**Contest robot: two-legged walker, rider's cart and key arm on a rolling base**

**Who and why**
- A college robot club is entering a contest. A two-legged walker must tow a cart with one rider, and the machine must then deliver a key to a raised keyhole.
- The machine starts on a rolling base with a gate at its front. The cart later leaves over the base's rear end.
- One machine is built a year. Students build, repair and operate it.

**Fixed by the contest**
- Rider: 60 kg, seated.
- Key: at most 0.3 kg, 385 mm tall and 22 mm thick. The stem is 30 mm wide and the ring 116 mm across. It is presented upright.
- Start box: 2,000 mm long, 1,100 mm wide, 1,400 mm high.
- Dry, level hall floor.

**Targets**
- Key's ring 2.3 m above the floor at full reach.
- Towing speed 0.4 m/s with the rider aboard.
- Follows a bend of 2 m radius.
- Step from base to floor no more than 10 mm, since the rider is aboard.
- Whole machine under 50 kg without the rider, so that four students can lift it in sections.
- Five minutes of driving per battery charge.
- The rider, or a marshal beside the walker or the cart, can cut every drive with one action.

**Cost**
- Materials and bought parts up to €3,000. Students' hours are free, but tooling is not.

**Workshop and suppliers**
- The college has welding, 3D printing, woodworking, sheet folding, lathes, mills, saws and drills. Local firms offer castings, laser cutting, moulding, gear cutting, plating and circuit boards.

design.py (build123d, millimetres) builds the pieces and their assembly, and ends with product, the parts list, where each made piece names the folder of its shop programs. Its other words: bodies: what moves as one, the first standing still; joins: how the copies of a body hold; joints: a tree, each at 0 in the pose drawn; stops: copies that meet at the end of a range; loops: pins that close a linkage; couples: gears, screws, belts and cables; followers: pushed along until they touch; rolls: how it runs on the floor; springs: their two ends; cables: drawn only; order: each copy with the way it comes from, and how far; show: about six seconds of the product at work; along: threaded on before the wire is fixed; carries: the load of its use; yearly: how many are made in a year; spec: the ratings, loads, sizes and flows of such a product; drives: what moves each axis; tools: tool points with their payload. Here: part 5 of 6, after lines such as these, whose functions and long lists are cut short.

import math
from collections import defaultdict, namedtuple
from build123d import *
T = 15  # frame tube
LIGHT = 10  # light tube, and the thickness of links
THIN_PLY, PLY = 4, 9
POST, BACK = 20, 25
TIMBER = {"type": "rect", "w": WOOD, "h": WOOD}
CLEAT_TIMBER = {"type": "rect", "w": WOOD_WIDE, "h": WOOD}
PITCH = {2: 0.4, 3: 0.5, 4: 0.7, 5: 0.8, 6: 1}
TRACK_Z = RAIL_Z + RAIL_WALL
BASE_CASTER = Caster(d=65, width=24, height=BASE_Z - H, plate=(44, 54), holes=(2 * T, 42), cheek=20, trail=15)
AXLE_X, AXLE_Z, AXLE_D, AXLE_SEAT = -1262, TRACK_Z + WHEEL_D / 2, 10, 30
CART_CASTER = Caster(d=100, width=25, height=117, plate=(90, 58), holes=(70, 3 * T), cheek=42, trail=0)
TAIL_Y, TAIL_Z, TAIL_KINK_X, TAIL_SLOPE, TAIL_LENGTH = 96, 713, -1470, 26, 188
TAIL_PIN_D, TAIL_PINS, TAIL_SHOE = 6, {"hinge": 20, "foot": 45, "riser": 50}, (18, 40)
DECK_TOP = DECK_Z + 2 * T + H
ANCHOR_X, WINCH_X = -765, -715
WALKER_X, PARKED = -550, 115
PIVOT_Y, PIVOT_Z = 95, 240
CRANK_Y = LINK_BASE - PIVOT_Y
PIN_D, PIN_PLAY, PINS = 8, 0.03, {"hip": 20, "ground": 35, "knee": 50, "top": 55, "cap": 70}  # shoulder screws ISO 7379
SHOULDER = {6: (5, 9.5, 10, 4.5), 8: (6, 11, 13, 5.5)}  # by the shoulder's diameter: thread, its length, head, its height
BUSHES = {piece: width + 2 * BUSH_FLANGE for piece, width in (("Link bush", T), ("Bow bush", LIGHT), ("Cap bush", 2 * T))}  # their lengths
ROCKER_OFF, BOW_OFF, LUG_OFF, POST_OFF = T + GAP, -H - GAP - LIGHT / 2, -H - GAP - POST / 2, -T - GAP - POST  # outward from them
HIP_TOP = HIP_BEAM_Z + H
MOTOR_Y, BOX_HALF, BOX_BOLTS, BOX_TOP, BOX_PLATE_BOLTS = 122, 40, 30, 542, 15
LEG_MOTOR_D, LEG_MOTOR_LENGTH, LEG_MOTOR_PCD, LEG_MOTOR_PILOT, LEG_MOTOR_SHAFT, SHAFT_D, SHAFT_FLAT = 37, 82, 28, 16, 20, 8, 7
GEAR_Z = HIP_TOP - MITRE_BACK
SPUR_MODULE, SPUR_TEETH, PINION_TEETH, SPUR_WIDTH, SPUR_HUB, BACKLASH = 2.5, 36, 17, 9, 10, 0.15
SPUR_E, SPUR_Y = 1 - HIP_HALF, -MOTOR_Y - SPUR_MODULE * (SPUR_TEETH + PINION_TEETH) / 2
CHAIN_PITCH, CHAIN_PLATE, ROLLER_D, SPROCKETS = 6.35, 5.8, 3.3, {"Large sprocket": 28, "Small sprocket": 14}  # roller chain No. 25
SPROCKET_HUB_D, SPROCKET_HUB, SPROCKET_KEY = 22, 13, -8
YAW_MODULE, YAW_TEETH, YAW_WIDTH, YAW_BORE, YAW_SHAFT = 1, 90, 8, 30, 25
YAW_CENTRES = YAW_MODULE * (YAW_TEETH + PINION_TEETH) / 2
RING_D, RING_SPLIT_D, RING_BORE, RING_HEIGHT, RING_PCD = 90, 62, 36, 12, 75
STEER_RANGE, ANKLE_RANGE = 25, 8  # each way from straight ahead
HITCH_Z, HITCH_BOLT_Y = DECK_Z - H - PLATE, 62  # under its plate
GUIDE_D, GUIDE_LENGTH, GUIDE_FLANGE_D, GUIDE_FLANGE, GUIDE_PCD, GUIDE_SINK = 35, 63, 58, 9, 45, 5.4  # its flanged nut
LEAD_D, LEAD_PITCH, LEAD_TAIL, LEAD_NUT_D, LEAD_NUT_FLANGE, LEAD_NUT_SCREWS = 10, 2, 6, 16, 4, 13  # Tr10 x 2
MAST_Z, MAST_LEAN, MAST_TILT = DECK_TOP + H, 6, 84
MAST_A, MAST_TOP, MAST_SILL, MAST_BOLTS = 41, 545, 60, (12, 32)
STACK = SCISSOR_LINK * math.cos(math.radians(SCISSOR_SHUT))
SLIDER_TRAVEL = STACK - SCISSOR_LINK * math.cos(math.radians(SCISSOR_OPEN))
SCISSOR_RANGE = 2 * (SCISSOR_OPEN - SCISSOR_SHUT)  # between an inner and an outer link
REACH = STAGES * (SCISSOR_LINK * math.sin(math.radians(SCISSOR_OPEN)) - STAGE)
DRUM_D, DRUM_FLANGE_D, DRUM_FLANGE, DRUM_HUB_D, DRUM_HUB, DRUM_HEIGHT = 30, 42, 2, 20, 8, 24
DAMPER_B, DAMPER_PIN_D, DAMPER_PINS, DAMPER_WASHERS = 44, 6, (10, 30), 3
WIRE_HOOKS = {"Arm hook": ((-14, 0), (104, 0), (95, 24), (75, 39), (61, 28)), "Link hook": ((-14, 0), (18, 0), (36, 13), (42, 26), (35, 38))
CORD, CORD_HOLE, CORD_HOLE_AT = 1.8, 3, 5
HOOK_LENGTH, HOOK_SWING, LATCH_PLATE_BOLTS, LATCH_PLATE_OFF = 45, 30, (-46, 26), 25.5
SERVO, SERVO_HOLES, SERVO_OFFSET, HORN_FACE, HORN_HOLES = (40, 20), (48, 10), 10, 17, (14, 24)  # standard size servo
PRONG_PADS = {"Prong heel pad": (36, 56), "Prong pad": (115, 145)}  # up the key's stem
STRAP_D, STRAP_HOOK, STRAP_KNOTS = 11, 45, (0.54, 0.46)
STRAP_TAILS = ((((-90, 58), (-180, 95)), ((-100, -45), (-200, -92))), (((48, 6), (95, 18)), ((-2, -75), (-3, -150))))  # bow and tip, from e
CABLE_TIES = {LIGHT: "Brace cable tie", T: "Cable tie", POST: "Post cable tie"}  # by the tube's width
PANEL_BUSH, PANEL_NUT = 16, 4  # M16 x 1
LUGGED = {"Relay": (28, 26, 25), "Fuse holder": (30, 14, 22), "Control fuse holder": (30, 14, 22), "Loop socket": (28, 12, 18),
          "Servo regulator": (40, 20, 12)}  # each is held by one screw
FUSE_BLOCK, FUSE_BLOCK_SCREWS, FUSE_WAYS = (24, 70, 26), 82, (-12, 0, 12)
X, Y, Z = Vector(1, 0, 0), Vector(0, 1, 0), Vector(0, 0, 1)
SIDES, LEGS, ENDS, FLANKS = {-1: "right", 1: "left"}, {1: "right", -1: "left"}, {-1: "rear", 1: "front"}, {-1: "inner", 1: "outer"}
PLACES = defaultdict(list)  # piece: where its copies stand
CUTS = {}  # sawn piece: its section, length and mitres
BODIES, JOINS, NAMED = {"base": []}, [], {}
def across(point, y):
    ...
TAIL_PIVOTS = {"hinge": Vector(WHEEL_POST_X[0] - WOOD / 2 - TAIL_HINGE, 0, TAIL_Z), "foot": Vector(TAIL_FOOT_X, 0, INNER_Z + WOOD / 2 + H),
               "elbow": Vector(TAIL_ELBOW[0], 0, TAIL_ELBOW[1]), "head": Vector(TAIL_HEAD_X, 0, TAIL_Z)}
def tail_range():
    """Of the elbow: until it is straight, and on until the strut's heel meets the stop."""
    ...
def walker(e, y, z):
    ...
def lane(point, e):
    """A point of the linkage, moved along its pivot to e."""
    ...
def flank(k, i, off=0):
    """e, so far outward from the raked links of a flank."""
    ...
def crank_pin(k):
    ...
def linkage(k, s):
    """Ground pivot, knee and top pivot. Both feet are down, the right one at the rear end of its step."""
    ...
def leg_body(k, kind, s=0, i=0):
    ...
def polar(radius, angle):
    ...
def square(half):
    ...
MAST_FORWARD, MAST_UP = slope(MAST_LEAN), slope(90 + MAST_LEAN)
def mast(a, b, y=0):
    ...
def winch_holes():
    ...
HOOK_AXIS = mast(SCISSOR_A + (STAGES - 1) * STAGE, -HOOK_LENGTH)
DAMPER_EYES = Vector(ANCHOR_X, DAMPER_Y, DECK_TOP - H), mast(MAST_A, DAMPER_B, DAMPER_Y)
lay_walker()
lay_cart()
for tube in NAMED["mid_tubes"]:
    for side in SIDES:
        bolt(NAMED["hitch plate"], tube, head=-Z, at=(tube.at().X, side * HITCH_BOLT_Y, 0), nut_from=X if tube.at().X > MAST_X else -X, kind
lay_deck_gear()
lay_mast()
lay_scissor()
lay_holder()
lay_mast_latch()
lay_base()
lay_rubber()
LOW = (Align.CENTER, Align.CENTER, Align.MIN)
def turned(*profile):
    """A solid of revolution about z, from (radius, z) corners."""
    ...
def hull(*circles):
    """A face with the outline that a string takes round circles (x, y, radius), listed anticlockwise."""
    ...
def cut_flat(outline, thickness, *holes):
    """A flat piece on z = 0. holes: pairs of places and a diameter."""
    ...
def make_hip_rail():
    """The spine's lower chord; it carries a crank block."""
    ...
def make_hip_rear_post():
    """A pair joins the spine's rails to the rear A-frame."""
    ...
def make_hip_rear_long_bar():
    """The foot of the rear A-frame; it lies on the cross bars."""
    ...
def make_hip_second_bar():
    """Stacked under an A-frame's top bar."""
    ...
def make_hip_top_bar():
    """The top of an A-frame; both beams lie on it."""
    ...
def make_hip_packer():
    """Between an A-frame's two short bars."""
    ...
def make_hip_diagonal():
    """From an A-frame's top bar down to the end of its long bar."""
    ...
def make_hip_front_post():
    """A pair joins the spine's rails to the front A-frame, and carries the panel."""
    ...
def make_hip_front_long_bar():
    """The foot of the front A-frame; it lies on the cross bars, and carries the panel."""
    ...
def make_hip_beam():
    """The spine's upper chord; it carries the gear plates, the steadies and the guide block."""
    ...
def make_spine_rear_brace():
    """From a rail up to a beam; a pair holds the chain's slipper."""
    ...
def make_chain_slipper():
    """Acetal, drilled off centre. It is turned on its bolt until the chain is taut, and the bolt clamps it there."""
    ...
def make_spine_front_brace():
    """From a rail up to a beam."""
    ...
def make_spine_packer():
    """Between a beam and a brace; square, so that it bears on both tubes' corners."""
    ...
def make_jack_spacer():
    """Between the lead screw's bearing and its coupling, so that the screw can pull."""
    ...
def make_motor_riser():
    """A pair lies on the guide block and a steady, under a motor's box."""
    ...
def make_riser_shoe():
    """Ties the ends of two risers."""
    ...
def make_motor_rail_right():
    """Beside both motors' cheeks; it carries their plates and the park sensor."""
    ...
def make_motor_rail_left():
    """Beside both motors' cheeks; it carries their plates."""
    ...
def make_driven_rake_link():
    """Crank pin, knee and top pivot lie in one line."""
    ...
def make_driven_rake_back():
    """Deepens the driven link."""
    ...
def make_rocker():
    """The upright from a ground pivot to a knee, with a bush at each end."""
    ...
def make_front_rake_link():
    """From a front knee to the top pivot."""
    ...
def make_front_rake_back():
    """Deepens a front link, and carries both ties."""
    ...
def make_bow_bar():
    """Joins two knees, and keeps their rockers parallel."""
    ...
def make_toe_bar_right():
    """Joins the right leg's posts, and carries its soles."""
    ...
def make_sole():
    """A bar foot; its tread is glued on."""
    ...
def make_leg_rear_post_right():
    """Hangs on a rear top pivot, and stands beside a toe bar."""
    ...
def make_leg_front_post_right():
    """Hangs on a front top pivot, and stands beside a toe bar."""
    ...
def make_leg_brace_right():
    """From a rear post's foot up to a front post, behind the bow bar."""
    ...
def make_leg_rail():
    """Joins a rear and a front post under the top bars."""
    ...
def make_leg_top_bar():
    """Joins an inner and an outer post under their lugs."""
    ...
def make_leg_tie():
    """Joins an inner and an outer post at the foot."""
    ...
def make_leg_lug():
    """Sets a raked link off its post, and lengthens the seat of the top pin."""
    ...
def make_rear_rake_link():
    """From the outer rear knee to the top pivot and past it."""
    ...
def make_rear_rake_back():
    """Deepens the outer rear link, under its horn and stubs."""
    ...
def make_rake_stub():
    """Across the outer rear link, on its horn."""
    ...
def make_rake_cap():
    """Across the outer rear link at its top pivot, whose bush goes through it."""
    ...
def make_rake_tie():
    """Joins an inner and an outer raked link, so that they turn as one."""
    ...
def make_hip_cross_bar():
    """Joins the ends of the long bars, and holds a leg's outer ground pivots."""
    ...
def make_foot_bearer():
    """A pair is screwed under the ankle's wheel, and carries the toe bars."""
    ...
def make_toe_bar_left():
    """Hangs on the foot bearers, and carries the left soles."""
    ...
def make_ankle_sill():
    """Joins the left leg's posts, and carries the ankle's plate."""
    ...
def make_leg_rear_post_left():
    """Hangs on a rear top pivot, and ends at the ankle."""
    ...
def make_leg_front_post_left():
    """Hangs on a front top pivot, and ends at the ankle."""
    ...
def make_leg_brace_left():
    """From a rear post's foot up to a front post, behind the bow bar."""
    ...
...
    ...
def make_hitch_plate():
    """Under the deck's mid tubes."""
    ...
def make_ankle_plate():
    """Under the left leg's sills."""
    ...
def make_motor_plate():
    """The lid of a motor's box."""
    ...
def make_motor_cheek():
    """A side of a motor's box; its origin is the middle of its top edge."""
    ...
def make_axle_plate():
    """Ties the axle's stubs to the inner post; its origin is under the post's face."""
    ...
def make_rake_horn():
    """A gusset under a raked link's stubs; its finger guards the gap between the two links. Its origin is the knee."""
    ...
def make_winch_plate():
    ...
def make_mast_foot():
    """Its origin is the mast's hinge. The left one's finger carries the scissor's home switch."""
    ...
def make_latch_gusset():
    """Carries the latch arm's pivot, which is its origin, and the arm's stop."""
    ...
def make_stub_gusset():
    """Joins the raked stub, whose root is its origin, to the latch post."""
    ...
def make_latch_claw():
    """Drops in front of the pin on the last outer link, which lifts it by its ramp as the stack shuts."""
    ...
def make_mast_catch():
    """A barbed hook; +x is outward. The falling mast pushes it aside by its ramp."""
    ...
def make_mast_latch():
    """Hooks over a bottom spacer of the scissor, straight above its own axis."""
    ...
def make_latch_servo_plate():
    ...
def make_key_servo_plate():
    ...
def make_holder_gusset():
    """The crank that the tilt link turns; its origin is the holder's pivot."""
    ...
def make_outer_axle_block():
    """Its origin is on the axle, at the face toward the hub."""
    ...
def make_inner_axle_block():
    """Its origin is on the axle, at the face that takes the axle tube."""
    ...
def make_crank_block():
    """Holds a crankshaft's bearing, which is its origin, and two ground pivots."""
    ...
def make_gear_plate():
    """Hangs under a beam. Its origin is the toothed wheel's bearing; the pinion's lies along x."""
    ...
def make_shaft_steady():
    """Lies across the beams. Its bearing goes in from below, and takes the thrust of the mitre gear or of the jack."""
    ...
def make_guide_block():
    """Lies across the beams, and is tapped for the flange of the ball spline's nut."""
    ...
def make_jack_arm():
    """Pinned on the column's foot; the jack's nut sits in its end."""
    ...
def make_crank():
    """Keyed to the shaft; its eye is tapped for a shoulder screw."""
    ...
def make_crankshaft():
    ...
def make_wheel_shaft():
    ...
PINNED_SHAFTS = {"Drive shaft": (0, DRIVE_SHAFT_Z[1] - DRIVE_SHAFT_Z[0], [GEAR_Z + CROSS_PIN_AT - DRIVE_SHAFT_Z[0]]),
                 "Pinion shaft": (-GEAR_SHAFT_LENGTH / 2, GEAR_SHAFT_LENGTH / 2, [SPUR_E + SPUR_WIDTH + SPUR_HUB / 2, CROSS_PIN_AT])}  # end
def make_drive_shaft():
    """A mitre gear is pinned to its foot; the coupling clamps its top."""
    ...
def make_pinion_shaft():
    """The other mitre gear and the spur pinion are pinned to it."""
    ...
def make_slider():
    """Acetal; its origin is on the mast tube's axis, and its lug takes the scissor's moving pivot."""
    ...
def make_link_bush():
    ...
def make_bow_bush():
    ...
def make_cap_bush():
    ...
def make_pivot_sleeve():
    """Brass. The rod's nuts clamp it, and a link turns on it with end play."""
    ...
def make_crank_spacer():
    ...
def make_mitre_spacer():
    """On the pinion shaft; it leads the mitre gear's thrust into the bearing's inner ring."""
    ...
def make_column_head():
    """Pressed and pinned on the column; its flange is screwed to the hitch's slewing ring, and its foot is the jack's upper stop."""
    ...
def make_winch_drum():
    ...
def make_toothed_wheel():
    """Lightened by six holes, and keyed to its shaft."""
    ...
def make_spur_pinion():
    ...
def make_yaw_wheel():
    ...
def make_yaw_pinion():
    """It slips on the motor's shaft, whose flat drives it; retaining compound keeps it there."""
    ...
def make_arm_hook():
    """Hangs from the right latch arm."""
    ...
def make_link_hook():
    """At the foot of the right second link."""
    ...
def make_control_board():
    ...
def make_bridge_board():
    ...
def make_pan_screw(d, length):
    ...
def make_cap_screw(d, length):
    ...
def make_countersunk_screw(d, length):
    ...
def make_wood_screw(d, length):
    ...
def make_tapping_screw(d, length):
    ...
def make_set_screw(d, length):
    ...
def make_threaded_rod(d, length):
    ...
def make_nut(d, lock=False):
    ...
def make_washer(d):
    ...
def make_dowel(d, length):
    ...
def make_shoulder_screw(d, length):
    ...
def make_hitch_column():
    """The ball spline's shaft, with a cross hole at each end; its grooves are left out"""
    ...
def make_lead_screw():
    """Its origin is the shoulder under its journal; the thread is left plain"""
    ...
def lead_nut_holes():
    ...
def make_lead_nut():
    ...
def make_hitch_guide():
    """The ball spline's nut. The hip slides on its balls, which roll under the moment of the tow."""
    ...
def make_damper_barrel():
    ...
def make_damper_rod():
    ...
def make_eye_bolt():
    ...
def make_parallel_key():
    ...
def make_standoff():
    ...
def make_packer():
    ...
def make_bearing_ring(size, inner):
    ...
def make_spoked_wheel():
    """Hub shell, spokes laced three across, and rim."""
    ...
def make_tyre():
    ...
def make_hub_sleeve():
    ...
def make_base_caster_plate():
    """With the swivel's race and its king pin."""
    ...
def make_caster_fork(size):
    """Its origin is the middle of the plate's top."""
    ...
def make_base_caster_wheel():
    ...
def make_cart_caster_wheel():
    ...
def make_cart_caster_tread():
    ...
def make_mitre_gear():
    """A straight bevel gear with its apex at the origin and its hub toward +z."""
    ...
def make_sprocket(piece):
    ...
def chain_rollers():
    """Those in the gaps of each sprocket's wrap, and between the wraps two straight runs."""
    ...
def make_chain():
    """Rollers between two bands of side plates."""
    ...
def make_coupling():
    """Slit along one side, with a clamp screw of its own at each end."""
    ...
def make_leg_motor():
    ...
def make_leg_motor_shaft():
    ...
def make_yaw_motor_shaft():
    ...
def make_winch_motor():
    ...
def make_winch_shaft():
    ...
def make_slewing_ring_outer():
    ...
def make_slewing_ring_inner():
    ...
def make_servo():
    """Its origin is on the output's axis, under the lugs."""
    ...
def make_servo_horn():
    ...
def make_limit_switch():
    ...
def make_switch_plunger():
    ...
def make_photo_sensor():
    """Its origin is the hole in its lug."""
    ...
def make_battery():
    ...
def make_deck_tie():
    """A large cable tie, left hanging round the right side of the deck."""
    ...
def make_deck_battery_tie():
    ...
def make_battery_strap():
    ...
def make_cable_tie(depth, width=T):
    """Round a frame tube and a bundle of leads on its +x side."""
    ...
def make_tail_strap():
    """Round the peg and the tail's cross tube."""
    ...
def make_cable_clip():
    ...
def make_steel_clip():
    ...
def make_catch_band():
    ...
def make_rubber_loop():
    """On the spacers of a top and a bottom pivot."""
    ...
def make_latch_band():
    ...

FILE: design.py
def make_rubber_strap():
    """Two strands of rubber tube between two snap hooks, knotted twice, with the four ends left hanging. Its origin is the lower eye."""
    head = NAMED["strap head"] - NAMED["strap foot"]
    run, r = head.normalized(), STRAP_D / 2
    side = run.cross(Y)
    upper, lower = (head * k for k in STRAP_KNOTS)
    with BuildPart() as strap:
        for end, way in ((Vector(), run), (head, -run)):
            path = Plane(end + way * (STRAP_HOOK / 2 + 1.7), x_dir=way, z_dir=Y) * hull((6.5 - STRAP_HOOK / 2, 0, 6.5), (STRAP_HOOK / 2 - 6.5, 0, 6.5)).outer_wire()
            add(Solid.sweep(Face(Wire.make_circle(1.5, Plane(path @ 0, z_dir=path % 0))), path))
        for k in (-1, 1):
            add(Solid.make_cylinder(r, head.length - 2 * STRAP_HOOK + 8, Plane(run * (STRAP_HOOK - 4) + side * k * (r - 1), z_dir=run)))
        for knot, tails in zip((upper, lower), STRAP_TAILS):
            add(Solid.make_sphere(1.2 * STRAP_D, Plane(knot)))
            for bow, tip in tails:
                path = Edge.make_three_point_arc(knot, knot + Vector(bow[0], 2, bow[1]), knot + Vector(tip[0], 3, tip[1]))
                add(Solid.sweep(Face(Wire.make_circle(r - 0.5, Plane(path @ 0, z_dir=path % 0))), path))
    return strap.part


def make_prong_cap():
    with BuildPart() as cap:
        with Locations((0, 0, -22)):
            Box(LIGHT + 1.6, LIGHT + 1.6, 23, align=LOW)
            Box(LIGHT, LIGHT, 22, align=LOW, mode=Mode.SUBTRACT)
    return cap.part


def make_stop_button():
    r = PANEL_BUSH / 2
    return turned((0, 22), (10, 21), (15, 18), (15, 13), (7, 12), (7, 5), (10, 5), (10, 0), (r, 0), (r, -PLY - 8), (r - 1, -PLY - 8), (r - 1, -PLY - 20), (0, -PLY - 20))


def make_main_switch():
    r = PANEL_BUSH / 2
    return turned((0, 24), (2.5, 23), (1.8, 7), (r, 7), (r, -PLY), (12, -PLY), (12, -PLY - 22), (0, -PLY - 22))


def make_panel_nut():
    return cut_flat(RegularPolygon(9.5, 6, major_radius=False), PANEL_NUT, ([(0, 0)], PANEL_BUSH))


def make_lugged_box(piece):
    """A case with a lug at its origin for one screw."""
    size = LUGGED[piece]
    with BuildPart() as case:
        with Locations((6 + size[0] / 2, 0)):
            Box(*size, align=LOW)
        with Locations((1, 0)):
            Box(12, 12, 2, align=LOW)
        Hole(1.9)
    return case.part


def make_fuse_block():
    with BuildPart() as case:
        Box(*FUSE_BLOCK, align=LOW)
        Box(12, FUSE_BLOCK_SCREWS + 12, 2, align=LOW)
        with GridLocations(0, FUSE_BLOCK_SCREWS, 1, 2):
            Hole(1.9)
    return case.part


# ======================================================================================================== the product
def copies(piece, shape):
    return [place * shape for place in PLACES[piece]]


if __name__ == "__main__":
    assembly = Compound(children=[
        *copies("Crankshaft", make_crankshaft()),  # Crankshaft
        *copies("Parallel key", make_parallel_key()),  # Parallel key
        *copies("Large sprocket", make_sprocket("Large sprocket")),  # Large sprocket
        *copies("Crank block", make_crank_block()),  # Crank block
        *copies("Bearing 6001 outer ring", make_bearing_ring(6001, inner=False)),  # Bearing 6001 outer ring
        *copies("Bearing 6001 inner ring", make_bearing_ring(6001, inner=True)),  # Bearing 6001 inner ring
        *copies("Hip rail", make_hip_rail()),  # Hip rail
        *copies("Phase sensor", make_photo_sensor()),  # Phase sensor
        *copies("Hip rear post", make_hip_rear_post()),  # Hip rear post
        *copies("Hip rear long bar", make_hip_rear_long_bar()),  # Hip rear long bar
        *copies("Hip second bar", make_hip_second_bar()),  # Hip second bar
        *copies("Hip top bar", make_hip_top_bar()),  # Hip top bar
        *copies("Hip packer", make_hip_packer()),  # Hip packer
        *copies("Hip diagonal", make_hip_diagonal()),  # Hip diagonal
        *copies("Hip front post", make_hip_front_post()),  # Hip front post
        *copies("Hip front long bar", make_hip_front_long_bar()),  # Hip front long bar
        *copies("Hip beam", make_hip_beam()),  # Hip beam
        *copies("Pinion shaft", make_pinion_shaft()),  # Pinion shaft
        *copies("Spur pinion", make_spur_pinion()),  # Spur pinion
        *copies("Mitre gear", make_mitre_gear()),  # Mitre gear
        *copies("Mitre spacer", make_mitre_spacer()),  # Mitre spacer
        *copies("Wheel shaft", make_wheel_shaft()),  # Wheel shaft
        *copies("Small sprocket", make_sprocket("Small sprocket")),  # Small sprocket
        *copies("Toothed wheel", make_toothed_wheel()),  # Toothed wheel
        *copies("Gear plate", make_gear_plate()),  # Gear plate
        *copies("Bearing 608 outer ring", make_bearing_ring(608, inner=False)),  # Bearing 608 outer ring
        *copies("Bearing 608 inner ring", make_bearing_ring(608, inner=True)),  # Bearing 608 inner ring
        *copies("Spine rear brace", make_spine_rear_brace()),  # Spine rear brace
        *copies("Spine packer", make_spine_packer()),  # Spine packer
        *copies("Packer", make_packer()),  # Packer
        *copies("Brace cable tie", make_cable_tie(LIGHT)),  # Brace cable tie
        *copies("Chain slipper", make_chain_slipper()),  # Chain slipper
        *copies("Spine front brace", make_spine_front_brace()),  # Spine front brace
        *copies("Chain", make_chain()),  # Chain
        *copies("Guide block", make_guide_block()),  # Guide block
        *copies("Hitch guide", make_hitch_guide()),  # Hitch guide
        *copies("Hitch column", make_hitch_column()),  # Hitch column
        *copies("Jack arm", make_jack_arm()),  # Jack arm
        *copies("Shaft steady", make_shaft_steady()),  # Shaft steady
        *copies("Drive shaft", make_drive_shaft()),  # Drive shaft
        *copies("Coupling", make_coupling()),  # Coupling
        *copies("Lead screw", make_lead_screw()),  # Lead screw
        *copies("Lead nut", make_lead_nut()),  # Lead nut
        *copies("Jack spacer", make_jack_spacer()),  # Jack spacer
        *copies("Motor riser", make_motor_riser()),  # Motor riser
        *copies("Riser shoe", make_riser_shoe()),  # Riser shoe
        *copies("Motor cheek", make_motor_cheek()),  # Motor cheek
        *copies("Motor rail right", make_motor_rail_right()),  # Motor rail right
        *copies("Motor rail left", make_motor_rail_left()),  # Motor rail left
        *copies("Motor plate", make_motor_plate()),  # Motor plate
        *copies("Leg motor", make_leg_motor()),  # Leg motor
        *copies("Leg motor shaft", make_leg_motor_shaft()),  # Leg motor shaft
        *copies("Jack motor", make_leg_motor()),  # Jack motor
        *copies("Jack motor shaft", make_leg_motor_shaft()),  # Jack motor shaft
        *copies("Park sensor", make_photo_sensor()),  # Park sensor
        *copies("Hitch plate", make_hitch_plate()),  # Hitch plate
        *copies("Yaw motor", make_winch_motor()),  # Yaw motor
        *copies("Yaw motor shaft", make_yaw_motor_shaft()),  # Yaw motor shaft
        *copies("Slewing ring outer", make_slewing_ring_outer()),  # Slewing ring outer
        *copies("Slewing ring inner", make_slewing_ring_inner()),  # Slewing ring inner
        *copies("Yaw pinion", make_yaw_pinion()),  # Yaw pinion
        *copies("Yaw wheel", make_yaw_wheel()),  # Yaw wheel
        *copies("Column head", make_column_head()),  # Column head
        *copies("Crank spacer", make_crank_spacer()),  # Crank spacer
        *copies("Driven rake link", make_driven_rake_link()),  # Driven rake link
        *copies("Driven rake back", make_driven_rake_back()),  # Driven rake back
        *copies("Link bush", make_link_bush()),  # Link bush
        *copies("Rocker", make_rocker()),  # Rocker
        *copies("Front rake link", make_front_rake_link()),  # Front rake link
        *copies("Front rake back", make_front_rake_back()),  # Front rake back
        *copies("Bow bar", make_bow_bar()),  # Bow bar
        *copies("Bow bush", make_bow_bush()),  # Bow bush
        *copies("Crank", make_crank()),  # Crank
        *copies("Seat washer", make_washer(6)),  # Seat washer
        *copies("Toe bar right", make_toe_bar_right()),  # Toe bar right
        *copies("Sole", make_sole()),  # Sole
        *copies("Tread", make_tread()),  # Tread
        *copies("Leg rear post right", make_leg_rear_post_right()),  # Leg rear post right
        *copies("Leg front post right", make_leg_front_post_right()),  # Leg front post right
        *copies("Leg brace right", make_leg_brace_right()),  # Leg brace right
        *copies("Leg rail", make_leg_rail()),  # Leg rail
        *copies("Leg top bar", make_leg_top_bar()),  # Leg top bar
        *copies("Leg tie", make_leg_tie()),  # Leg tie
        *copies("Leg lug", make_leg_lug()),  # Leg lug
        *copies("Rear rake link", make_rear_rake_link()),  # Rear rake link
        *copies("Rear rake back", make_rear_rake_back()),  # Rear rake back
        *copies("Rake horn", make_rake_horn()),  # Rake horn
        *copies("Rake stub", make_rake_stub()),  # Rake stub
        *copies("Rake cap", make_rake_cap()),  # Rake cap
        *copies("Cap bush", make_cap_bush()),  # Cap bush
        *copies("Rake tie", make_rake_tie()),  # Rake tie
        *copies("Hip cross bar", make_hip_cross_bar()),  # Hip cross bar
        *copies("Ankle plate", make_ankle_plate()),  # Ankle plate
        *copies("Foot bearer", make_foot_bearer()),  # Foot bearer
        *copies("Toe bar left", make_toe_bar_left()),  # Toe bar left
        *copies("Ankle sill", make_ankle_sill()),  # Ankle sill
        *copies("Leg rear post left", make_leg_rear_post_left()),  # Leg rear post left
        *copies("Leg front post left", make_leg_front_post_left()),  # Leg front post left
        *copies("Leg brace left", make_leg_brace_left()),  # Leg brace left
        *copies("Hip panel", make_hip_panel()),  # Hip panel
        *copies("Stop button", make_stop_button()),  # Stop button
        *copies("Panel nut", make_panel_nut()),  # Panel nut
        *copies("Main switch", make_main_switch()),  # Main switch
        *copies("Relay", make_lugged_box("Relay")),  # Relay
        *copies("Fuse holder", make_lugged_box("Fuse holder")),  # Fuse holder
        *copies("Control fuse holder", make_lugged_box("Control fuse holder")),  # Control fuse holder
        *copies("Loop socket", make_lugged_box("Loop socket")),  # Loop socket
        *copies("Hip fuse block", make_fuse_block()),  # Hip fuse block
        *copies("Battery", make_battery()),  # Battery
        *copies("Battery strap", make_battery_strap()),  # Battery strap
        *copies("Standoff", make_standoff()),  # Standoff
        *copies("Control board", make_control_board()),  # Control board
        *copies("Bridge board", make_bridge_board()),  # Bridge board
        *copies("Cable tie", make_cable_tie(T)),  # Cable tie
        *copies("Post cable tie", make_cable_tie(POST)),  # Post cable tie
        *copies("Rake cable tie", make_cable_tie(T, T + BACK)),  # Rake cable tie
        *copies("Steel clip", make_steel_clip()),  # Steel clip
        *copies("Rear cross timber", make_rear_cross_timber()),  # Rear cross timber
        *copies("Front cross timber", make_front_cross_timber()),  # Front cross timber
        *copies("Mid cross timber", make_mid_cross_timber()),  # Mid cross timber
        *copies("Outer rail right", make_outer_rail_right()),  # Outer rail right
        *copies("Inner rail right", make_inner_rail_right()),  # Inner rail right
        *copies("Diagonal timber", make_diagonal_timber()),  # Diagonal timber
        *copies("Axle stub", make_axle_stub()),  # Axle stub
        *copies("Axle mid stub", make_axle_mid_stub()),  # Axle mid stub
        *copies("Inner axle block", make_inner_axle_block()),  # Inner axle block
        *copies("Axle tube", make_axle_tube()),  # Axle tube
        *copies("Foot post", make_foot_post()),  # Foot post
        *copies("Rear wheel post right", make_rear_wheel_post_right()),  # Rear wheel post right
        *copies("Front wheel post right", make_front_wheel_post_right()),  # Front wheel post right
        *copies("Inner post right", make_inner_post_right()),  # Inner post right
        *copies("Axle plate", make_axle_plate()),  # Axle plate
        *copies("Outer rail left", make_outer_rail_left()),  # Outer rail left
        *copies("Inner rail left", make_inner_rail_left()),  # Inner rail left
        *copies("Rear wheel post left", make_rear_wheel_post_left()),  # Rear wheel post left
        *copies("Front wheel post left", make_front_wheel_post_left()),  # Front wheel post left
        *copies("Inner post left", make_inner_post_left()),  # Inner post left
        *copies("Footrest", make_footrest()),  # Footrest
        *copies("Footrest cleat", make_footrest_cleat()),  # Footrest cleat
        *copies("Footrest block", make_footrest_block()),  # Footrest block
        *copies("Front seat beam", make_front_seat_beam()),  # Front seat beam
        *copies("Seat nose", make_seat_nose()),  # Seat nose
        *copies("Rear seat beam", make_rear_seat_beam()),  # Rear seat beam
        *copies("Tall post", make_tall_post()),  # Tall post
        *copies("Front brace right", make_front_brace_right()),  # Front brace right
        *copies("Rear brace right", make_rear_brace_right()),  # Rear brace right
        *copies("Long stay", make_long_stay()),  # Long stay
        *copies("Back stay", make_back_stay()),  # Back stay

        *copies("Front brace left", make_front_brace_left()),  # Front brace left
        *copies("Rear brace left", make_rear_brace_left()),  # Rear brace left
        *copies("Top bar", make_top_bar()),  # Top bar
        *copies("Seat", make_seat()),  # Seat
        *copies("Seat edge", make_seat_edge()),  # Seat edge
        *copies("Cable clip", make_cable_clip()),  # Cable clip
        *copies("Tail timber", make_tail_timber()),  # Tail timber
        *copies("Tail shoe", make_tail_shoe()),  # Tail shoe
        *copies("Tail bracket right", make_tail_bracket_right()),  # Tail bracket right
        *copies("Tail bracket left", make_tail_bracket_left()),  # Tail bracket left
        *copies("Tail root", make_tail_root()),  # Tail root
        *copies("Tail arm right", make_tail_arm_right()),  # Tail arm right
        *copies("Tail horn", make_tail_horn()),  # Tail horn
        *copies("Tail arm left", make_tail_arm_left()),  # Tail arm left
        *copies("Tail pad", make_tail_pad()),  # Tail pad
        *copies("Tail cleat", make_tail_cleat()),  # Tail cleat
        *copies("Tail peg", make_tail_peg()),  # Tail peg
        *copies("Tail tube", make_tail_tube()),  # Tail tube
        *copies("Tail lug", make_tail_lug()),  # Tail lug
        *copies("Tail strap", make_tail_strap()),  # Tail strap
        *copies("Tail strut", make_tail_strut()),  # Tail strut
        *copies("Tail riser", make_tail_riser()),  # Tail riser
        *copies("Tail stop", make_tail_stop()),  # Tail stop
        *copies("Outer strip", make_outer_strip()),  # Outer strip
        *copies("Inner strip", make_inner_strip()),  # Inner strip
        *copies("Cross stub", make_cross_stub()),  # Cross stub
        *copies("Tower arm", make_tower_arm()),  # Tower arm
        *copies("Tower riser", make_tower_riser()),  # Tower riser
        *copies("Tower rear post", make_tower_rear_post()),  # Tower rear post
        *copies("Tower front post", make_tower_front_post()),  # Tower front post
        *copies("Tower tie", make_tower_tie()),  # Tower tie
        *copies("Tower foot", make_tower_foot()),  # Tower foot
        *copies("Tower brace", make_tower_brace()),  # Tower brace
        *copies("Tower inner brace", make_tower_inner_brace()),  # Tower inner brace
        *copies("Tower clip", make_tower_clip()),  # Tower clip
        *copies("Cart caster fork", make_caster_fork(CART_CASTER)),  # Cart caster fork
        *copies("Cart caster wheel", make_cart_caster_wheel()),  # Cart caster wheel
        *copies("Cart caster tread", make_cart_caster_tread()),  # Cart caster tread
        *copies("Hub sleeve", make_hub_sleeve()),  # Hub sleeve
        *copies("Spoked wheel", make_spoked_wheel()),  # Spoked wheel
        *copies("Tyre", make_tyre()),  # Tyre
        *copies("Axle", make_axle()),  # Axle
        *copies("Outer axle block", make_outer_axle_block()),  # Outer axle block
        *copies("Deck sill", make_deck_sill()),  # Deck sill
        *copies("Deck post", make_deck_post()),  # Deck post
        *copies("Deck clamp", make_deck_clamp()),  # Deck clamp
        *copies("Deck rear tube", make_deck_rear_tube()),  # Deck rear tube
        *copies("Catch tube", make_catch_tube()),  # Catch tube
        *copies("Deck mid tube", make_deck_mid_tube()),  # Deck mid tube
        *copies("Deck front tube", make_deck_front_tube()),  # Deck front tube
        *copies("Deck side tube", make_deck_side_tube()),  # Deck side tube
        *copies("Deck stringer right", make_deck_stringer_right()),  # Deck stringer right
        *copies("Deck stringer left", make_deck_stringer_left()),  # Deck stringer left
        *copies("Shelf stringer", make_shelf_stringer()),  # Shelf stringer
        *copies("Mast cross tube", make_mast_cross_tube()),  # Mast cross tube
        *copies("Deck rib", make_deck_rib()),  # Deck rib
        *copies("Arm rest", make_arm_rest()),  # Arm rest
        *copies("Deck clasp", make_deck_clasp()),  # Deck clasp
        *copies("Deck tie", make_deck_tie()),  # Deck tie
        *copies("Catch post", make_catch_post()),  # Catch post
        *copies("Rest pad", make_rest_pad()),  # Rest pad
        *copies("Mast catch", make_mast_catch()),  # Mast catch
        *copies("Limit switch", make_limit_switch()),  # Limit switch
        *copies("Switch plunger", make_switch_plunger()),  # Switch plunger
        *copies("Anchor bar", make_anchor_bar()),  # Anchor bar
        *copies("Eye bolt", make_eye_bolt()),  # Eye bolt
        *copies("Arm rest post", make_arm_rest_post()),  # Arm rest post
        *copies("Latch servo plate", make_latch_servo_plate()),  # Latch servo plate
        *copies("Servo", make_servo()),  # Servo
        *copies("Servo horn", make_servo_horn()),  # Servo horn
        *copies("Servo spacer", make_servo_spacer()),  # Servo spacer
        *copies("Winch plate", make_winch_plate()),  # Winch plate
        *copies("Winch motor", make_winch_motor()),  # Winch motor
        *copies("Winch shaft", make_winch_shaft()),  # Winch shaft
        *copies("Winch drum", make_winch_drum()),  # Winch drum
        *copies("Deck shelf", make_deck_shelf()),  # Deck shelf
        *copies("Deck fuse block", make_fuse_block()),  # Deck fuse block
        *copies("Servo regulator", make_lugged_box("Servo regulator")),  # Servo regulator
        *copies("Shelf leg", make_shelf_leg()),  # Shelf leg
        *copies("Deck battery tie", make_deck_battery_tie()),  # Deck battery tie
        *copies("Mast tube", make_mast_tube()),  # Mast tube
        *copies("Mast foot", make_mast_foot()),  # Mast foot
        *copies("Hinge spacer", make_hinge_spacer()),  # Hinge spacer
        *copies("Pivot sleeve", make_pivot_sleeve()),  # Pivot sleeve
        *copies("Hinge block", make_hinge_block()),  # Hinge block
        *copies("Slider", make_slider()),  # Slider
        *copies("Slider tube", make_slider_tube()),  # Slider tube
        *copies("Slider tie", make_slider_tie()),  # Slider tie
        *copies("Mast sill", make_mast_sill()),  # Mast sill
        *copies("Mast head", make_mast_head()),  # Mast head
        *copies("Damper barrel", make_damper_barrel()),  # Damper barrel
        *copies("Damper rod", make_damper_rod()),  # Damper rod
        *copies("First outer link", make_first_outer_link()),  # First outer link
        *copies("Hook link", make_hook_link()),  # Hook link
        *copies("Link hook", make_link_hook()),  # Link hook
        *copies("Perforated outer link", make_perforated_outer_link()),  # Perforated outer link
        *copies("Last outer link", make_last_outer_link()),  # Last outer link
        *copies("Latch post", make_latch_post()),  # Latch post
        *copies("Latch gusset", make_latch_gusset()),  # Latch gusset
        *copies("Stub gusset", make_stub_gusset()),  # Stub gusset
        *copies("Fairlead", make_fairlead()),  # Fairlead
        *copies("Latch arm", make_latch_arm()),  # Latch arm
        *copies("Latch claw", make_latch_claw()),  # Latch claw
        *copies("Base spacer", make_base_spacer()),  # Base spacer
        *copies("First inner link", make_first_inner_link()),  # First inner link
        *copies("Perforated inner link", make_perforated_inner_link()),  # Perforated inner link
        *copies("Last inner link", make_last_inner_link()),  # Last inner link
        *copies("Pivot spacer", make_pivot_spacer()),  # Pivot spacer
        *copies("Arm hook", make_arm_hook()),  # Arm hook
        *copies("Holder arm", make_holder_arm()),  # Holder arm
        *copies("Holder gusset", make_holder_gusset()),  # Holder gusset
        *copies("Holder floor", make_holder_floor()),  # Holder floor
        *copies("Key servo plate", make_key_servo_plate()),  # Key servo plate
        *copies("Holder spacer", make_holder_spacer()),  # Holder spacer
        *copies("Tilt link", make_tilt_link()),  # Tilt link
        *copies("Tilt spacer", make_tilt_spacer()),  # Tilt spacer
        *copies("Cradle post", make_cradle_post()),  # Cradle post
        *copies("Cradle step", make_cradle_step()),  # Cradle step
        *copies("Cradle clip", make_cradle_clip()),  # Cradle clip
        *copies("Key core", make_key_core()),  # Key core
        *copies("Key cheek", make_key_cheek()),  # Key cheek
        *copies("Prong", make_prong()),  # Prong
        *copies("Prong heel pad", make_prong_heel_pad()),  # Prong heel pad
        *copies("Prong pad", make_prong_pad()),  # Prong pad
        *copies("Prong cross", make_prong_cross()),  # Prong cross
        *copies("Prong clip", make_prong_clip()),  # Prong clip
        *copies("Prong cap", make_prong_cap()),  # Prong cap
        *copies("Mast latch", make_mast_latch()),  # Mast latch
        *copies("Gate sill rear", make_gate_sill_rear()),  # Gate sill rear
        *copies("Gate mid tube rear", make_gate_mid_tube_rear()),  # Gate mid tube rear
        *copies("Gate top tube rear", make_gate_top_tube_rear()),  # Gate top tube rear
        *copies("Gate post", make_gate_post()),  # Gate post
        *copies("Gate upright", make_gate_upright()),  # Gate upright
        *copies("Gate board", make_gate_board()),  # Gate board
        *copies("Gate sill front", make_gate_sill_front()),  # Gate sill front
        *copies("Gate mid tube front", make_gate_mid_tube_front()),  # Gate mid tube front
        *copies("Gate top tube front", make_gate_top_tube_front()),  # Gate top tube front
        *copies("Base cross tube", make_base_cross_tube()),  # Base cross tube
        *copies("Base post", make_base_post()),  # Base post
        *copies("Gate sill tie", make_gate_sill_tie()),  # Gate sill tie
        *copies("Gate tie", make_gate_tie()),  # Gate tie
        *copies("Gate brace", make_gate_brace()),  # Gate brace
        *copies("Base stringer", make_base_stringer()),  # Base stringer
        *copies("Inner stringer", make_inner_stringer()),  # Inner stringer
        *copies("Base caster plate", make_base_caster_plate()),  # Base caster plate
        *copies("Base caster fork", make_caster_fork(BASE_CASTER)),  # Base caster fork
        *copies("Base caster wheel", make_base_caster_wheel()),  # Base caster wheel
        *copies("Base prop", make_base_prop()),  # Base prop
        *copies("Base rail right", make_base_rail_right()),  # Base rail right
        *copies("Base rail left", make_base_rail_left()),  # Base rail left
        *copies("Base diagonal", make_base_diagonal()),  # Base diagonal
        *copies("Rubber loop", make_rubber_loop()),  # Rubber loop
        *copies("Catch band", make_catch_band()),  # Catch band
        *copies("Latch band", make_latch_band()),  # Latch band
        *copies("Rubber strap", make_rubber_strap()),  # Rubber strap
        *copies("Cap screw M2x25", make_cap_screw(2, 25)),  # Cap screw M2x25
        *copies("Cap screw M3x40", make_cap_screw(3, 40)),  # Cap screw M3x40
        *copies("Cap screw M4x25", make_cap_screw(4, 25)),  # Cap screw M4x25
        *copies("Cap screw M4x30", make_cap_screw(4, 30)),  # Cap screw M4x30
        *copies("Cap screw M4x45", make_cap_screw(4, 45)),  # Cap screw M4x45
        *copies("Cap screw M4x50", make_cap_screw(4, 50)),  # Cap screw M4x50
        *copies("Cap screw M4x55", make_cap_screw(4, 55)),  # Cap screw M4x55
        *copies("Cap screw M4x60", make_cap_screw(4, 60)),  # Cap screw M4x60
        *copies("Cap screw M4x65", make_cap_screw(4, 65)),  # Cap screw M4x65
        *copies("Cap screw M4x70", make_cap_screw(4, 70)),  # Cap screw M4x70
        *copies("Cap screw M4x80", make_cap_screw(4, 80)),  # Cap screw M4x80
        *copies("Cap screw M4x90", make_cap_screw(4, 90)),  # Cap screw M4x90
        *copies("Cap screw M5x12", make_cap_screw(5, 12)),  # Cap screw M5x12
        *copies("Cap screw M5x25", make_cap_screw(5, 25)),  # Cap screw M5x25
        *copies("Cap screw M5x35", make_cap_screw(5, 35)),  # Cap screw M5x35
        *copies("Cap screw M5x70", make_cap_screw(5, 70)),  # Cap screw M5x70
        *copies("Cap screw M5x80", make_cap_screw(5, 80)),  # Cap screw M5x80
        *copies("Countersunk screw M3x25", make_countersunk_screw(3, 25)),  # Countersunk screw M3x25
        *copies("Countersunk screw M4x12", make_countersunk_screw(4, 12)),  # Countersunk screw M4x12
        *copies("Dowel 3x20", make_dowel(3, 20)),  # Dowel 3x20
        *copies("Dowel 6x32", make_dowel(6, 32)),  # Dowel 6x32
        *copies("Lock nut M3", make_nut(3, lock=True)),  # Lock nut M3
        *copies("Lock nut M4", make_nut(4, lock=True)),  # Lock nut M4
        *copies("Lock nut M5", make_nut(5, lock=True)),  # Lock nut M5
        *copies("Lock nut M6", make_nut(6, lock=True)),  # Lock nut M6
        *copies("Nut M2", make_nut(2)),  # Nut M2
        *copies("Nut M3", make_nut(3)),  # Nut M3
        *copies("Nut M4", make_nut(4)),  # Nut M4
        *copies("Pan screw M2x12", make_pan_screw(2, 12)),  # Pan screw M2x12
        *copies("Pan screw M3x6", make_pan_screw(3, 6)),  # Pan screw M3x6
        *copies("Pan screw M3x8", make_pan_screw(3, 8)),  # Pan screw M3x8
        *copies("Pan screw M3x12", make_pan_screw(3, 12)),  # Pan screw M3x12
        *copies("Pan screw M3x14", make_pan_screw(3, 14)),  # Pan screw M3x14
        *copies("Pan screw M3x20", make_pan_screw(3, 20)),  # Pan screw M3x20
        *copies("Pan screw M3x25", make_pan_screw(3, 25)),  # Pan screw M3x25
        *copies("Pan screw M3x30", make_pan_screw(3, 30)),  # Pan screw M3x30
        *copies("Pan screw M3x35", make_pan_screw(3, 35)),  # Pan screw M3x35
        *copies("Pan screw M4x10", make_pan_screw(4, 10)),  # Pan screw M4x10
        *copies("Pan screw M4x20", make_pan_screw(4, 20)),  # Pan screw M4x20
        *copies("Pan screw M4x25", make_pan_screw(4, 25)),  # Pan screw M4x25
        *copies("Pan screw M4x30", make_pan_screw(4, 30)),  # Pan screw M4x30
        *copies("Pan screw M4x35", make_pan_screw(4, 35)),  # Pan screw M4x35
        *copies("Pan screw M4x40", make_pan_screw(4, 40)),  # Pan screw M4x40
        *copies("Pan screw M5x30", make_pan_screw(5, 30)),  # Pan screw M5x30
        *copies("Pan screw M5x35", make_pan_screw(5, 35)),  # Pan screw M5x35
        *copies("Set screw M4x4", make_set_screw(4, 4)),  # Set screw M4x4
        *copies("Set screw M4x6", make_set_screw(4, 6)),  # Set screw M4x6
        *copies("Shoulder screw 6x10", make_shoulder_screw(6, 10)),  # Shoulder screw 6x10
        *copies("Shoulder screw 6x20", make_shoulder_screw(6, 20)),  # Shoulder screw 6x20
        *copies("Shoulder screw 6x30", make_shoulder_screw(6, 30)),  # Shoulder screw 6x30
        *copies("Shoulder screw 6x45", make_shoulder_screw(6, 45)),  # Shoulder screw 6x45
        *copies("Shoulder screw 6x50", make_shoulder_screw(6, 50)),  # Shoulder screw 6x50
        *copies("Shoulder screw 8x20", make_shoulder_screw(8, 20)),  # Shoulder screw 8x20
        *copies("Shoulder screw 8x35", make_shoulder_screw(8, 35)),  # Shoulder screw 8x35
        *copies("Shoulder screw 8x50", make_shoulder_screw(8, 50)),  # Shoulder screw 8x50
        *copies("Shoulder screw 8x55", make_shoulder_screw(8, 55)),  # Shoulder screw 8x55
        *copies("Shoulder screw 8x70", make_shoulder_screw(8, 70)),  # Shoulder screw 8x70
        *copies("Tapping screw 2.9x19", make_tapping_screw(2.9, 19)),  # Tapping screw 2.9x19
        *copies("Tapping screw 3.5x9.5", make_tapping_screw(3.5, 9.5)),  # Tapping screw 3.5x9.5
        *copies("Tapping screw 3.5x16", make_tapping_screw(3.5, 16)),  # Tapping screw 3.5x16
        *copies("Tapping screw 3.5x25", make_tapping_screw(3.5, 25)),  # Tapping screw 3.5x25
        *copies("Tapping screw 3.5x38", make_tapping_screw(3.5, 38)),  # Tapping screw 3.5x38
        *copies("Tapping screw 3.5x50", make_tapping_screw(3.5, 50)),  # Tapping screw 3.5x50
        *copies("Threaded rod M3x50", make_threaded_rod(3, 50)),  # Threaded rod M3x50
        *copies("Threaded rod M5x125", make_threaded_rod(5, 125)),  # Threaded rod M5x125
        *copies("Threaded rod M5x145", make_threaded_rod(5, 145)),  # Threaded rod M5x145
        *copies("Threaded rod M5x150", make_threaded_rod(5, 150)),  # Threaded rod M5x150
        *copies("Threaded rod M5x175", make_threaded_rod(5, 175)),  # Threaded rod M5x175
        *copies("Washer M4", make_washer(4)),  # Washer M4
        *copies("Washer M5", make_washer(5)),  # Washer M5
        *copies("Washer M6", make_washer(6)),  # Washer M6
        *copies("Wood screw 4x45", make_wood_screw(4, 45)),  # Wood screw 4x45
        *copies("Wood screw 4x50", make_wood_screw(4, 50)),  # Wood screw 4x50
        *copies("Wood screw 4x55", make_wood_screw(4, 55)),  # Wood screw 4x55
        *copies("Wood screw 4x70", make_wood_screw(4, 70)),  # Wood screw 4x70
    ])


def folder(piece):
    return piece.lower().replace(" ", "_")


def female(d, spots, z0, z1, pitch=None):
    return [{"male": False, "d": d, "pitch": pitch or PITCH[d], "from": [spot.X, spot.Y, z0], "to": [spot.X, spot.Y, z1]} for spot in spots]


def male(d, z0, z1, spots=(Vector(),), pitch=None):
    return [{**thread, "male": True} for thread in female(d, spots, z0, z1, pitch)]


def radial_thread(z, inside, outside):
    return {"male": False, "d": 4, "pitch": PITCH[4], "from": [outside, 0, z], "to": [inside, 0, z]}


def bought(name, finish, grams=None, material=None, **more):
    return {"bought": name, "finish": finish, **({"grams": grams} if grams else {}), **({"material": material} if material else {}), **more}


def shoulder(d, length):
    return bought(f"shoulder screw ISO 7379 {d} x {length}", "steel", threads=male(SHOULDER[d][0], -length, -length - SHOULDER[d][1]))


TUBE_ALLOY, SHEET_ALLOY, BLOCK_ALLOY, ACETAL, STEEL = "aluminium 6063-T6", "aluminium 5052-H32", "aluminium 6061-T6", "acetal (POM)", "steel C45"
MADE = {  # material and finish of all that isn't sawn tube or timber
    ("plywood", "plywood"): ("Seat", "Gate board", "Deck shelf"),
    ("plywood", "#55575a paint"): ("Hip panel",),
    ("plywood", "#d9ae12 paint"): ("Key core",),
    ("foam", "#d9ae12 plastic"): ("Key cheek",),
    ("foam", "#e8d8c8 plastic"): (*PRONG_PADS, "Tail pad"),
    ("rubber NR", "black rubber"): ("Rest pad", "Tread"),
    ("foam", "black plastic"): ("Cradle clip",),
    (SHEET_ALLOY, "aluminium"): ("Hitch plate", "Ankle plate", "Motor plate", "Motor cheek", "Rake horn", "Axle plate", "Winch plate", "Mast foot", "Latch gusset", "Stub gusset",
                                 "Latch claw", "Mast catch", "Mast latch", "Latch servo plate", "Key servo plate", "Holder gusset"),
    (BLOCK_ALLOY, "aluminium"): ("Outer axle block", "Inner axle block", "Crank block", "Gear plate", "Shaft steady", "Guide block", "Jack arm", "Crank", "Column head",
                                 "Crank spacer", "Mitre spacer", "Winch drum", "Toothed wheel", "Yaw wheel"),
    ("stainless steel 304", "stainless steel"): tuple(WIRE_HOOKS),
    (ACETAL, "white plastic"): ("Slider", "Chain slipper", *BUSHES),
    (STEEL, "steel"): ("Axle", "Crankshaft", "Wheel shaft", *PINNED_SHAFTS, "Spur pinion", "Yaw pinion"),
    ("brass C360", "brass"): ("Pivot sleeve",),
    ("FR4", "green plastic"): ("Control board", "Bridge board"),
}
MATERIALS = {piece: ("cedar", "pine") if cut.section in (TIMBER, CLEAT_TIMBER) else (TUBE_ALLOY, "aluminium") for piece, cut in CUTS.items()}
MATERIALS |= {piece: kind for kind, pieces in MADE.items() for piece in pieces}
STANDARDS = {"Pan screw": "ISO7045", "Cap screw": "ISO4762", "Countersunk screw": "ISO10642", "Set screw": "ISO4026", "Wood screw": "WOOD",
             "Tapping screw": "TAPPING", "Threaded rod": "ROD", "Lock nut": "ISO10511", "Nut": "ISO4032", "Washer": "ISO7089", "Dowel": "ISO2338"}
BICYCLE_WHEEL = "spoked cart wheel 26 x 1 3/8 with tyre, ball bearing hub for a 10 mm axle"
SWIVEL_CASTER = "swivel caster 65 mm, nylon wheel"
LEG_MOTOR = "geared DC motor 37 mm 12 V 60 W, planetary 50:1, 300 rpm, 1.6 N m"
JACK_MOTOR = "geared DC motor 37 mm 12 V 60 W, planetary 19:1, 790 rpm, 0.6 N m, with encoder"
YAW_MOTOR = "DC motor 12 V 6 A with four-start worm gear that can be driven back, 80 rpm, 2 N m, with a three-turn potentiometer"
LEAD_SCREW = "lead screw Tr10 x 2 with flanged bronze nut, its end turned to 8 to order"
WINCH_MOTOR = "DC motor 12 V 6 A with self-locking worm gear, 160 rpm, 1.5 N m, with encoder"
SERVO_UNIT = "standard servo 5 V 1.9 N m with aluminium horn"
BALL_SPLINE = "flanged ball spline 20, nut 35 x 63, hollow shaft cut and cross-drilled to order, 56 N m about its axis, 118 N m across"
DAMPER = "oil damper 15 x 100 stroke, adjustable to 800 N in compression, with two eyes"
LIMIT_SWITCH = "subminiature microswitch 30 V 1 A with overtravel plunger"
SLEWING_RING = "plain slewing ring bearing 90 x 36 x 12"
BOUGHT = {
    "Spoked wheel": bought(BICYCLE_WHEEL, "#9a9a9c paint", 900, "aluminium 6061-T6"),
    "Tyre": bought(BICYCLE_WHEEL, "black rubber", 750, "rubber"),
    "Hub sleeve": bought(BICYCLE_WHEEL, "steel", 90),
    "Cart caster fork": bought("rigid caster 100 mm, rubber tread", "zinc steel", 190),
    "Cart caster wheel": bought("rigid caster 100 mm, rubber tread", "black plastic", 70, "PP"),
    "Cart caster tread": bought("rigid caster 100 mm, rubber tread", "#5c6064 plastic", 90, "rubber"),
    "Base caster plate": bought(SWIVEL_CASTER, "zinc steel", 45),
    "Base caster fork": bought(SWIVEL_CASTER, "zinc steel", 50),
    "Base caster wheel": bought(SWIVEL_CASTER, "white plastic", 50, "PA6"),
    "Leg motor": bought(LEG_MOTOR, "steel", 380, threads=female(3, square(LEG_MOTOR_PCD / math.sqrt(8)), 0, 7)),
    "Leg motor shaft": bought(LEG_MOTOR, "steel", 12),
    "Jack motor": bought(JACK_MOTOR, "steel", 380, threads=female(3, square(LEG_MOTOR_PCD / math.sqrt(8)), 0, 7)),
    "Jack motor shaft": bought(JACK_MOTOR, "steel", 12),
    "Yaw motor": bought(YAW_MOTOR, "steel", 360, threads=female(4, winch_holes(), 0, -9)),
    "Yaw motor shaft": bought(YAW_MOTOR, "steel", 12),
    "Winch motor": bought(WINCH_MOTOR, "steel", 360, threads=female(4, winch_holes(), 0, -9)),
    "Winch shaft": bought(WINCH_MOTOR, "steel", 10),
    "Lead screw": bought(LEAD_SCREW, "steel", 90),
    "Lead nut": bought(LEAD_SCREW, "brass", 40, "phosphor bronze", threads=female(4, lead_nut_holes(), 0, LEAD_NUT_FLANGE)),
    "Hitch guide": bought(BALL_SPLINE, "steel", 330),
    "Hitch column": bought(BALL_SPLINE, "steel", 330),
    "Servo": bought(SERVO_UNIT, "black plastic", 60, "ABS"),
    "Servo horn": bought(SERVO_UNIT, "aluminium", 4, "aluminium 6061-T6", threads=female(3, [X * x for x in HORN_HOLES], HORN_FACE, HORN_FACE - 4)),
    "Damper barrel": bought(DAMPER, "blackened steel", 65),
    "Damper rod": bought(DAMPER, "steel", 35),
    "Slewing ring outer": bought(SLEWING_RING, "aluminium", 95, "aluminium 6061-T6", threads=female(4, [polar(RING_PCD / 2, 90 * k) for k in range(4)], 0, RING_HEIGHT - 1)),
    "Slewing ring inner": bought(SLEWING_RING, "aluminium", 70, "aluminium 6061-T6", threads=female(5, square(GUIDE_PCD / math.sqrt(8)), RING_HEIGHT, 1)),
    "Mitre gear": bought("mitre gear module 2, 20 teeth, bore 8 with a pin hole", "blackened steel", 75, STEEL),
    **{piece: bought(f"sprocket No. 25, {teeth} teeth, bore 12", "blackened steel", grams, STEEL, threads=[radial_thread(SPROCKET_KEY, 7.8, SPROCKET_HUB_D / 2)])
       for (piece, teeth), grams in zip(SPROCKETS.items(), (75, 32))},
    "Chain": bought(f"roller chain No. 25, {len(chain_rollers())} links with a connecting link", "blackened steel", 100),
    "Coupling": bought("rigid clamp coupling 8 x 8 with two M4 screws, 10 N m", "aluminium", 38, "aluminium 6061-T6"),
    "Parallel key": bought("parallel key DIN 6885 B 4 x 4 x 8", "steel"),
    **{f"Shoulder screw {d}x{length}": shoulder(d, length)
       for d, lengths in ((PIN_D, PINS.values()), (DAMPER_PIN_D, DAMPER_PINS), (TAIL_PIN_D, TAIL_PINS.values())) for length in lengths},
    "Seat washer": bought("hardened washer ISO 7089 M6, 300 HV", "blackened steel"),
    "Eye bolt": bought("eye bolt M4 x 21", "zinc steel", threads=male(4, 0, -21)),
    "Standoff": bought("nylon spacer 7 x 4.2 x 10", "white plastic", material="PA6"),
    "Packer": bought("aluminium spacer 8 x 4.2 x 15", "aluminium", material="aluminium 6061-T6"),
    "Prong cap": bought("vinyl end cap 10 x 10", "#d9ae12 plastic", material="TPE"),
    "Rubber loop": bought("latex rubber tube 7 mm, knotted to a loop 300 round when free, 75 N as fitted", "#d9b46a plastic", 12, "rubber NR"),
    "Catch band": bought("rubber band 1.2 x 3, 45 round", "#c9a055 plastic", material="rubber NR"),
    "Latch band": bought("rubber cord 6 mm, knotted to a loop 100 round when free, 6 N as fitted", "black rubber", 4, "rubber NR"),
    "Tail strap": bought("closed rubber luggage strap 20 x 1.2, 290 round when free", "black rubber", 9, "rubber NR"),
    "Rubber strap": bought("rubber tube strap with snap hooks, 260 long when free, 55 N as fitted", "black rubber", 110, "rubber NR"),
    "Deck battery tie": bought("cable tie 5 x 300", "white plastic", material="PA6", flexible=True),
    "Deck tie": bought("cable tie 7.6 x 300", "black plastic", material="PA6", flexible=True),
    **{piece: bought("cable tie 3.6 x 100", "white plastic", material="PA6", flexible=True) for piece in CABLE_TIES.values()},
    "Rake cable tie": bought("cable tie 3.6 x 150", "white plastic", material="PA6", flexible=True),
    "Steel clip": bought("steel P-clip with rubber liner for a 2.5 to 3 mm cable, M4 hole", "zinc steel", material="steel DC01"),
    "Cable clip": bought("nylon P-clip for a 3 mm cable", "white plastic", material="PA6"),
    "Battery strap": bought("hook and loop strap 20 x 200", "black plastic", material="PA6", flexible=True),
    "Battery": bought("LiFePO4 battery pack 12.8 V 2.2 Ah, 88 A, with protection board, thermistor and XT90 socket", "black plastic", 290, "ABS"),
    "Stop button": bought("latching emergency stop button 16 mm, 24 V 1 A", "#c0281e plastic", 20, "PC", threads=male(PANEL_BUSH, 0, -PLY - 8, pitch=1)),
    "Main switch": bought("battery isolator switch 12 V 100 A", "black plastic", 50, "PA6", threads=male(PANEL_BUSH, -PLY, 7, pitch=1)),
    "Panel nut": bought("panel nut M16 x 1", "zinc steel", threads=female(PANEL_BUSH, [Vector()], 0, PANEL_NUT, 1)),
    "Relay": bought("automotive relay 12 V 80 A with coil diode", "black plastic", 45, "PA6"),
    "Fuse holder": bought("bolt-down fuse holder with 70 A fuse, 32 V", "black plastic", 25, "PA6"),
    "Hip fuse block": bought("blade fuse block 32 V 100 A with negative bus, fuses 15 A, 15 A and 7.5 A", "black plastic", 55, "PA6"),
    "Deck fuse block": bought("blade fuse block 32 V 100 A with negative bus, fuses 7.5 A, 7.5 A and 5 A", "black plastic", 55, "PA6"),
    "Servo regulator": bought("switching regulator 12 V to 5 V, 6 A", "black plastic", 20, "PA6"),
    "Loop socket": bought("keyed terminal socket with its plug, five poles, 8 A", "green plastic", 12, "PA6"),
    "Control fuse holder": bought("blade fuse holder with 2 A fuse, 32 V", "black plastic", 15, "PA6"),
    "Limit switch": bought(LIMIT_SWITCH, "black plastic", 2, "PA6"),
    "Switch plunger": bought(LIMIT_SWITCH, "black plastic", material="PA6"),
    **{piece: bought("convergent reflective photo sensor 5 V, 8 mm range", "black plastic", 12, "PA6") for piece in ("Phase sensor", "Park sensor")},
    **{f"Bearing {size} {part} ring": {"bought": f"BEARING {size}"} for size in (6001, 608) for part in ("outer", "inner")},

    **{piece: {"bought": f"{STANDARDS[kind]} {size}"} for piece in PLACES for kind, _, size in [piece.rpartition(" ")] if kind in STANDARDS},
}


def hinge(name, on_body, at, axis=-Y, moves=None, **more):
    """Seen from the right side, a positive angle about the usual axis turns anticlockwise."""
    return {"name": name, "type": "hinge", "on": on_body, "moves": moves or name, "at": at, "axis": axis, **more}


def pin(first, second, at, axis=-Y):
    return {"between": [first, second], "at": at, "axis": axis}


WHEELS = [body for body in BODIES if f"{body} swivel" in BODIES]
CART_WHEELS = [(f"cart {kind} {side}", side) for kind in ("wheel", "caster") for side in SIDES.values()]
FEET_TOGETHER = {"leg crank": 90}
STRAIGHT = {**FEET_TOGETHER, "steering": -90}
ARM_FREE = {"mast latch": -HOOK_SWING}
ARM_UP = {**ARM_FREE, "mast": MAST_TILT}
joints = [
    *(hinge(f"{body} swivel", "base", NAMED[body][0] + X * BASE_CASTER.trail, Z) for body in WHEELS),
    *(hinge(body, f"{body} swivel", NAMED[body][0], Y) for body in WHEELS),
    # The cart stands loose on the rails, and rolls off their rear ends to run on the floor
    {"name": "cart", "type": "slide", "on": "base", "moves": "cart", "at": [AXLE_X, 0, TRACK_Z], "axis": -X, "range": [0, 480], "lifts_off": True, "comes_out": True},
    *(hinge(body, "cart", NAMED[body][0], Y) for body, _ in CART_WHEELS),
    # It turns the walker from its parked quarter turn to straight ahead. In tow its bridge is left open, and the cart trails freely.
    hinge("steering", "cart", walker(0, 0, HITCH_Z), Z, "column", range=[-90 - STEER_RANGE, 0], after=FEET_TOGETHER),
    hinge("hitch pinion", "cart", walker(YAW_CENTRES, 0, HITCH_Z), Z),
    # This is its range on the base, where it stops as the soles meet the floor. Off the rails the cart stands 8 lower, and the jack runs on until its arm
    # meets the guide, to lift the rigid casters clear.
    {"name": "jack", "type": "slide", "on": "column", "moves": "hip", "at": walker(0, 0, HIP_TOP), "axis": -Z, "range": [0, PARKED], "after": STRAIGHT},
    hinge("lead screw", "hip", walker(0, MOTOR_Y, HIP_TOP), Z),
    hinge("leg crank", "hip", walker(0, CRANK_Y, PIVOT_Z), X),
    hinge("wheel shaft", "hip", walker(0, SPUR_Y, GEAR_Z), X),
    hinge("pinion shaft", "hip", walker(0, -MOTOR_Y, GEAR_Z), X),
    hinge("drive shaft", "hip", walker(0, -MOTOR_Y, HIP_TOP), Z),
    hinge("tail strut", "cart", TAIL_PIVOTS["foot"]),
    hinge("tail stay", "tail strut", TAIL_PIVOTS["elbow"], moves="tail riser", range=[0, tail_range()]),
    hinge("tail", "cart", across(TAIL_PIVOTS["hinge"], TAIL_Y - T)),
    # The strap tips the mast back against the damper; a hand raises it again.
    hinge("mast", "cart", mast(0, 0), range=[0, MAST_TILT], after=ARM_FREE),
    hinge("damper barrel", "cart", DAMPER_EYES[0]),
    {"name": "damper rod", "type": "slide", "on": "damper barrel", "moves": "damper rod", "at": DAMPER_EYES[1], "axis": (DAMPER_EYES[0] - DAMPER_EYES[1]).normalized()},
    hinge("mast latch", "cart", HOOK_AXIS, range=[-HOOK_SWING, 0]),
    hinge("winch drum", "cart", [WINCH_X, 0, DECK_TOP], Z),
    {"name": "slider", "type": "slide", "on": "mast", "moves": "slider", "at": mast(MAST_A, STACK), "axis": -MAST_UP, "range": [0, SLIDER_TRAVEL], "after": ARM_UP},
]
loops = [pin("damper rod", "mast", DAMPER_EYES[1]), pin("tail riser", "tail", TAIL_PIVOTS["head"])]
couples = [
    {"follows": "wheel shaft", "drive": "leg crank", "ratio": SPROCKETS["Large sprocket"] / SPROCKETS["Small sprocket"], "between": ["Small sprocket-1", "Large sprocket-1"],
     "belt": "Chain-1"},
    {"follows": "pinion shaft", "drive": "wheel shaft", "ratio": -SPUR_TEETH / PINION_TEETH, "between": ["Spur pinion-1", "Toothed wheel-1"]},
    {"follows": "drive shaft", "drive": "pinion shaft", "ratio": -1, "between": [NAMED["upright mitre"].name, NAMED["Mitre gear"].name]},
    {"follows": "lead screw", "drive": "jack", "ratio": -360 / LEAD_PITCH, "between": ["Lead screw-1", "Lead nut-1"], "unit": True},
    *({"follows": f"{unit} pinion", "drive": joint, "ratio": -YAW_TEETH / PINION_TEETH, "between": NAMED[unit, "gears"]} for unit, joint in (("hitch", "steering"), ("ankle", "ankle"))),
    # The rubber loops open the scissor as far as the cord lets them. Its length goes with the sine of the links' angle; this is the mean ratio
    {"follows": "winch drum", "drive": "scissor", "ratio": -360 * REACH / (math.pi * (DRUM_D + CORD)) / SCISSOR_RANGE, "cable": True},
    *({"follows": body, "drive": "cart", "between": [NAMED[body][1], f"Base rail {side}-1"], "friction": True} for body, side in CART_WHEELS),
]
followers = []
for k in LEGS:
    leg, driven = leg_body(k, "leg"), leg_body(k, "links", -1)
    joints += [hinge(driven, "leg crank", lane(crank_pin(k), flank(k, -1)), X), hinge(leg, driven, lane(linkage(k, -1)[2], flank(k, -1)), X),
               hinge(leg_body(k, "links", 1), leg, lane(linkage(k, 1)[2], flank(k, -1)), X)]
    for i in FLANKS:
        bow = leg_body(k, "bow", 0, i)
        joints.append(hinge(bow, driven, lane(linkage(k, -1)[1], flank(k, i, BOW_OFF)), X))
        loops.append(pin(bow, leg_body(k, "links", 1), lane(linkage(k, 1)[1], flank(k, i, BOW_OFF)), X))
        for s in ENDS:
            ground, knee = (lane(point, flank(k, i, ROCKER_OFF)) for point in linkage(k, s)[:2])
            joints.append(hinge(leg_body(k, "rocker", s, i), "hip", ground, X))
            loops.append(pin(leg_body(k, "rocker", s, i), leg_body(k, "links", s), knee, X))
# While the left foot stands, its ankle turns the whole walker on it; in the air it turns back. So the walker steers by 16 degrees in two steps.
joints += [hinge("ankle", "left leg", NAMED["ankle axis"], Z, "left foot", range=[-ANKLE_RANGE, ANKLE_RANGE]),
           hinge("ankle pinion", "left leg", NAMED["ankle axis"] + Y * YAW_CENTRES, Z)]
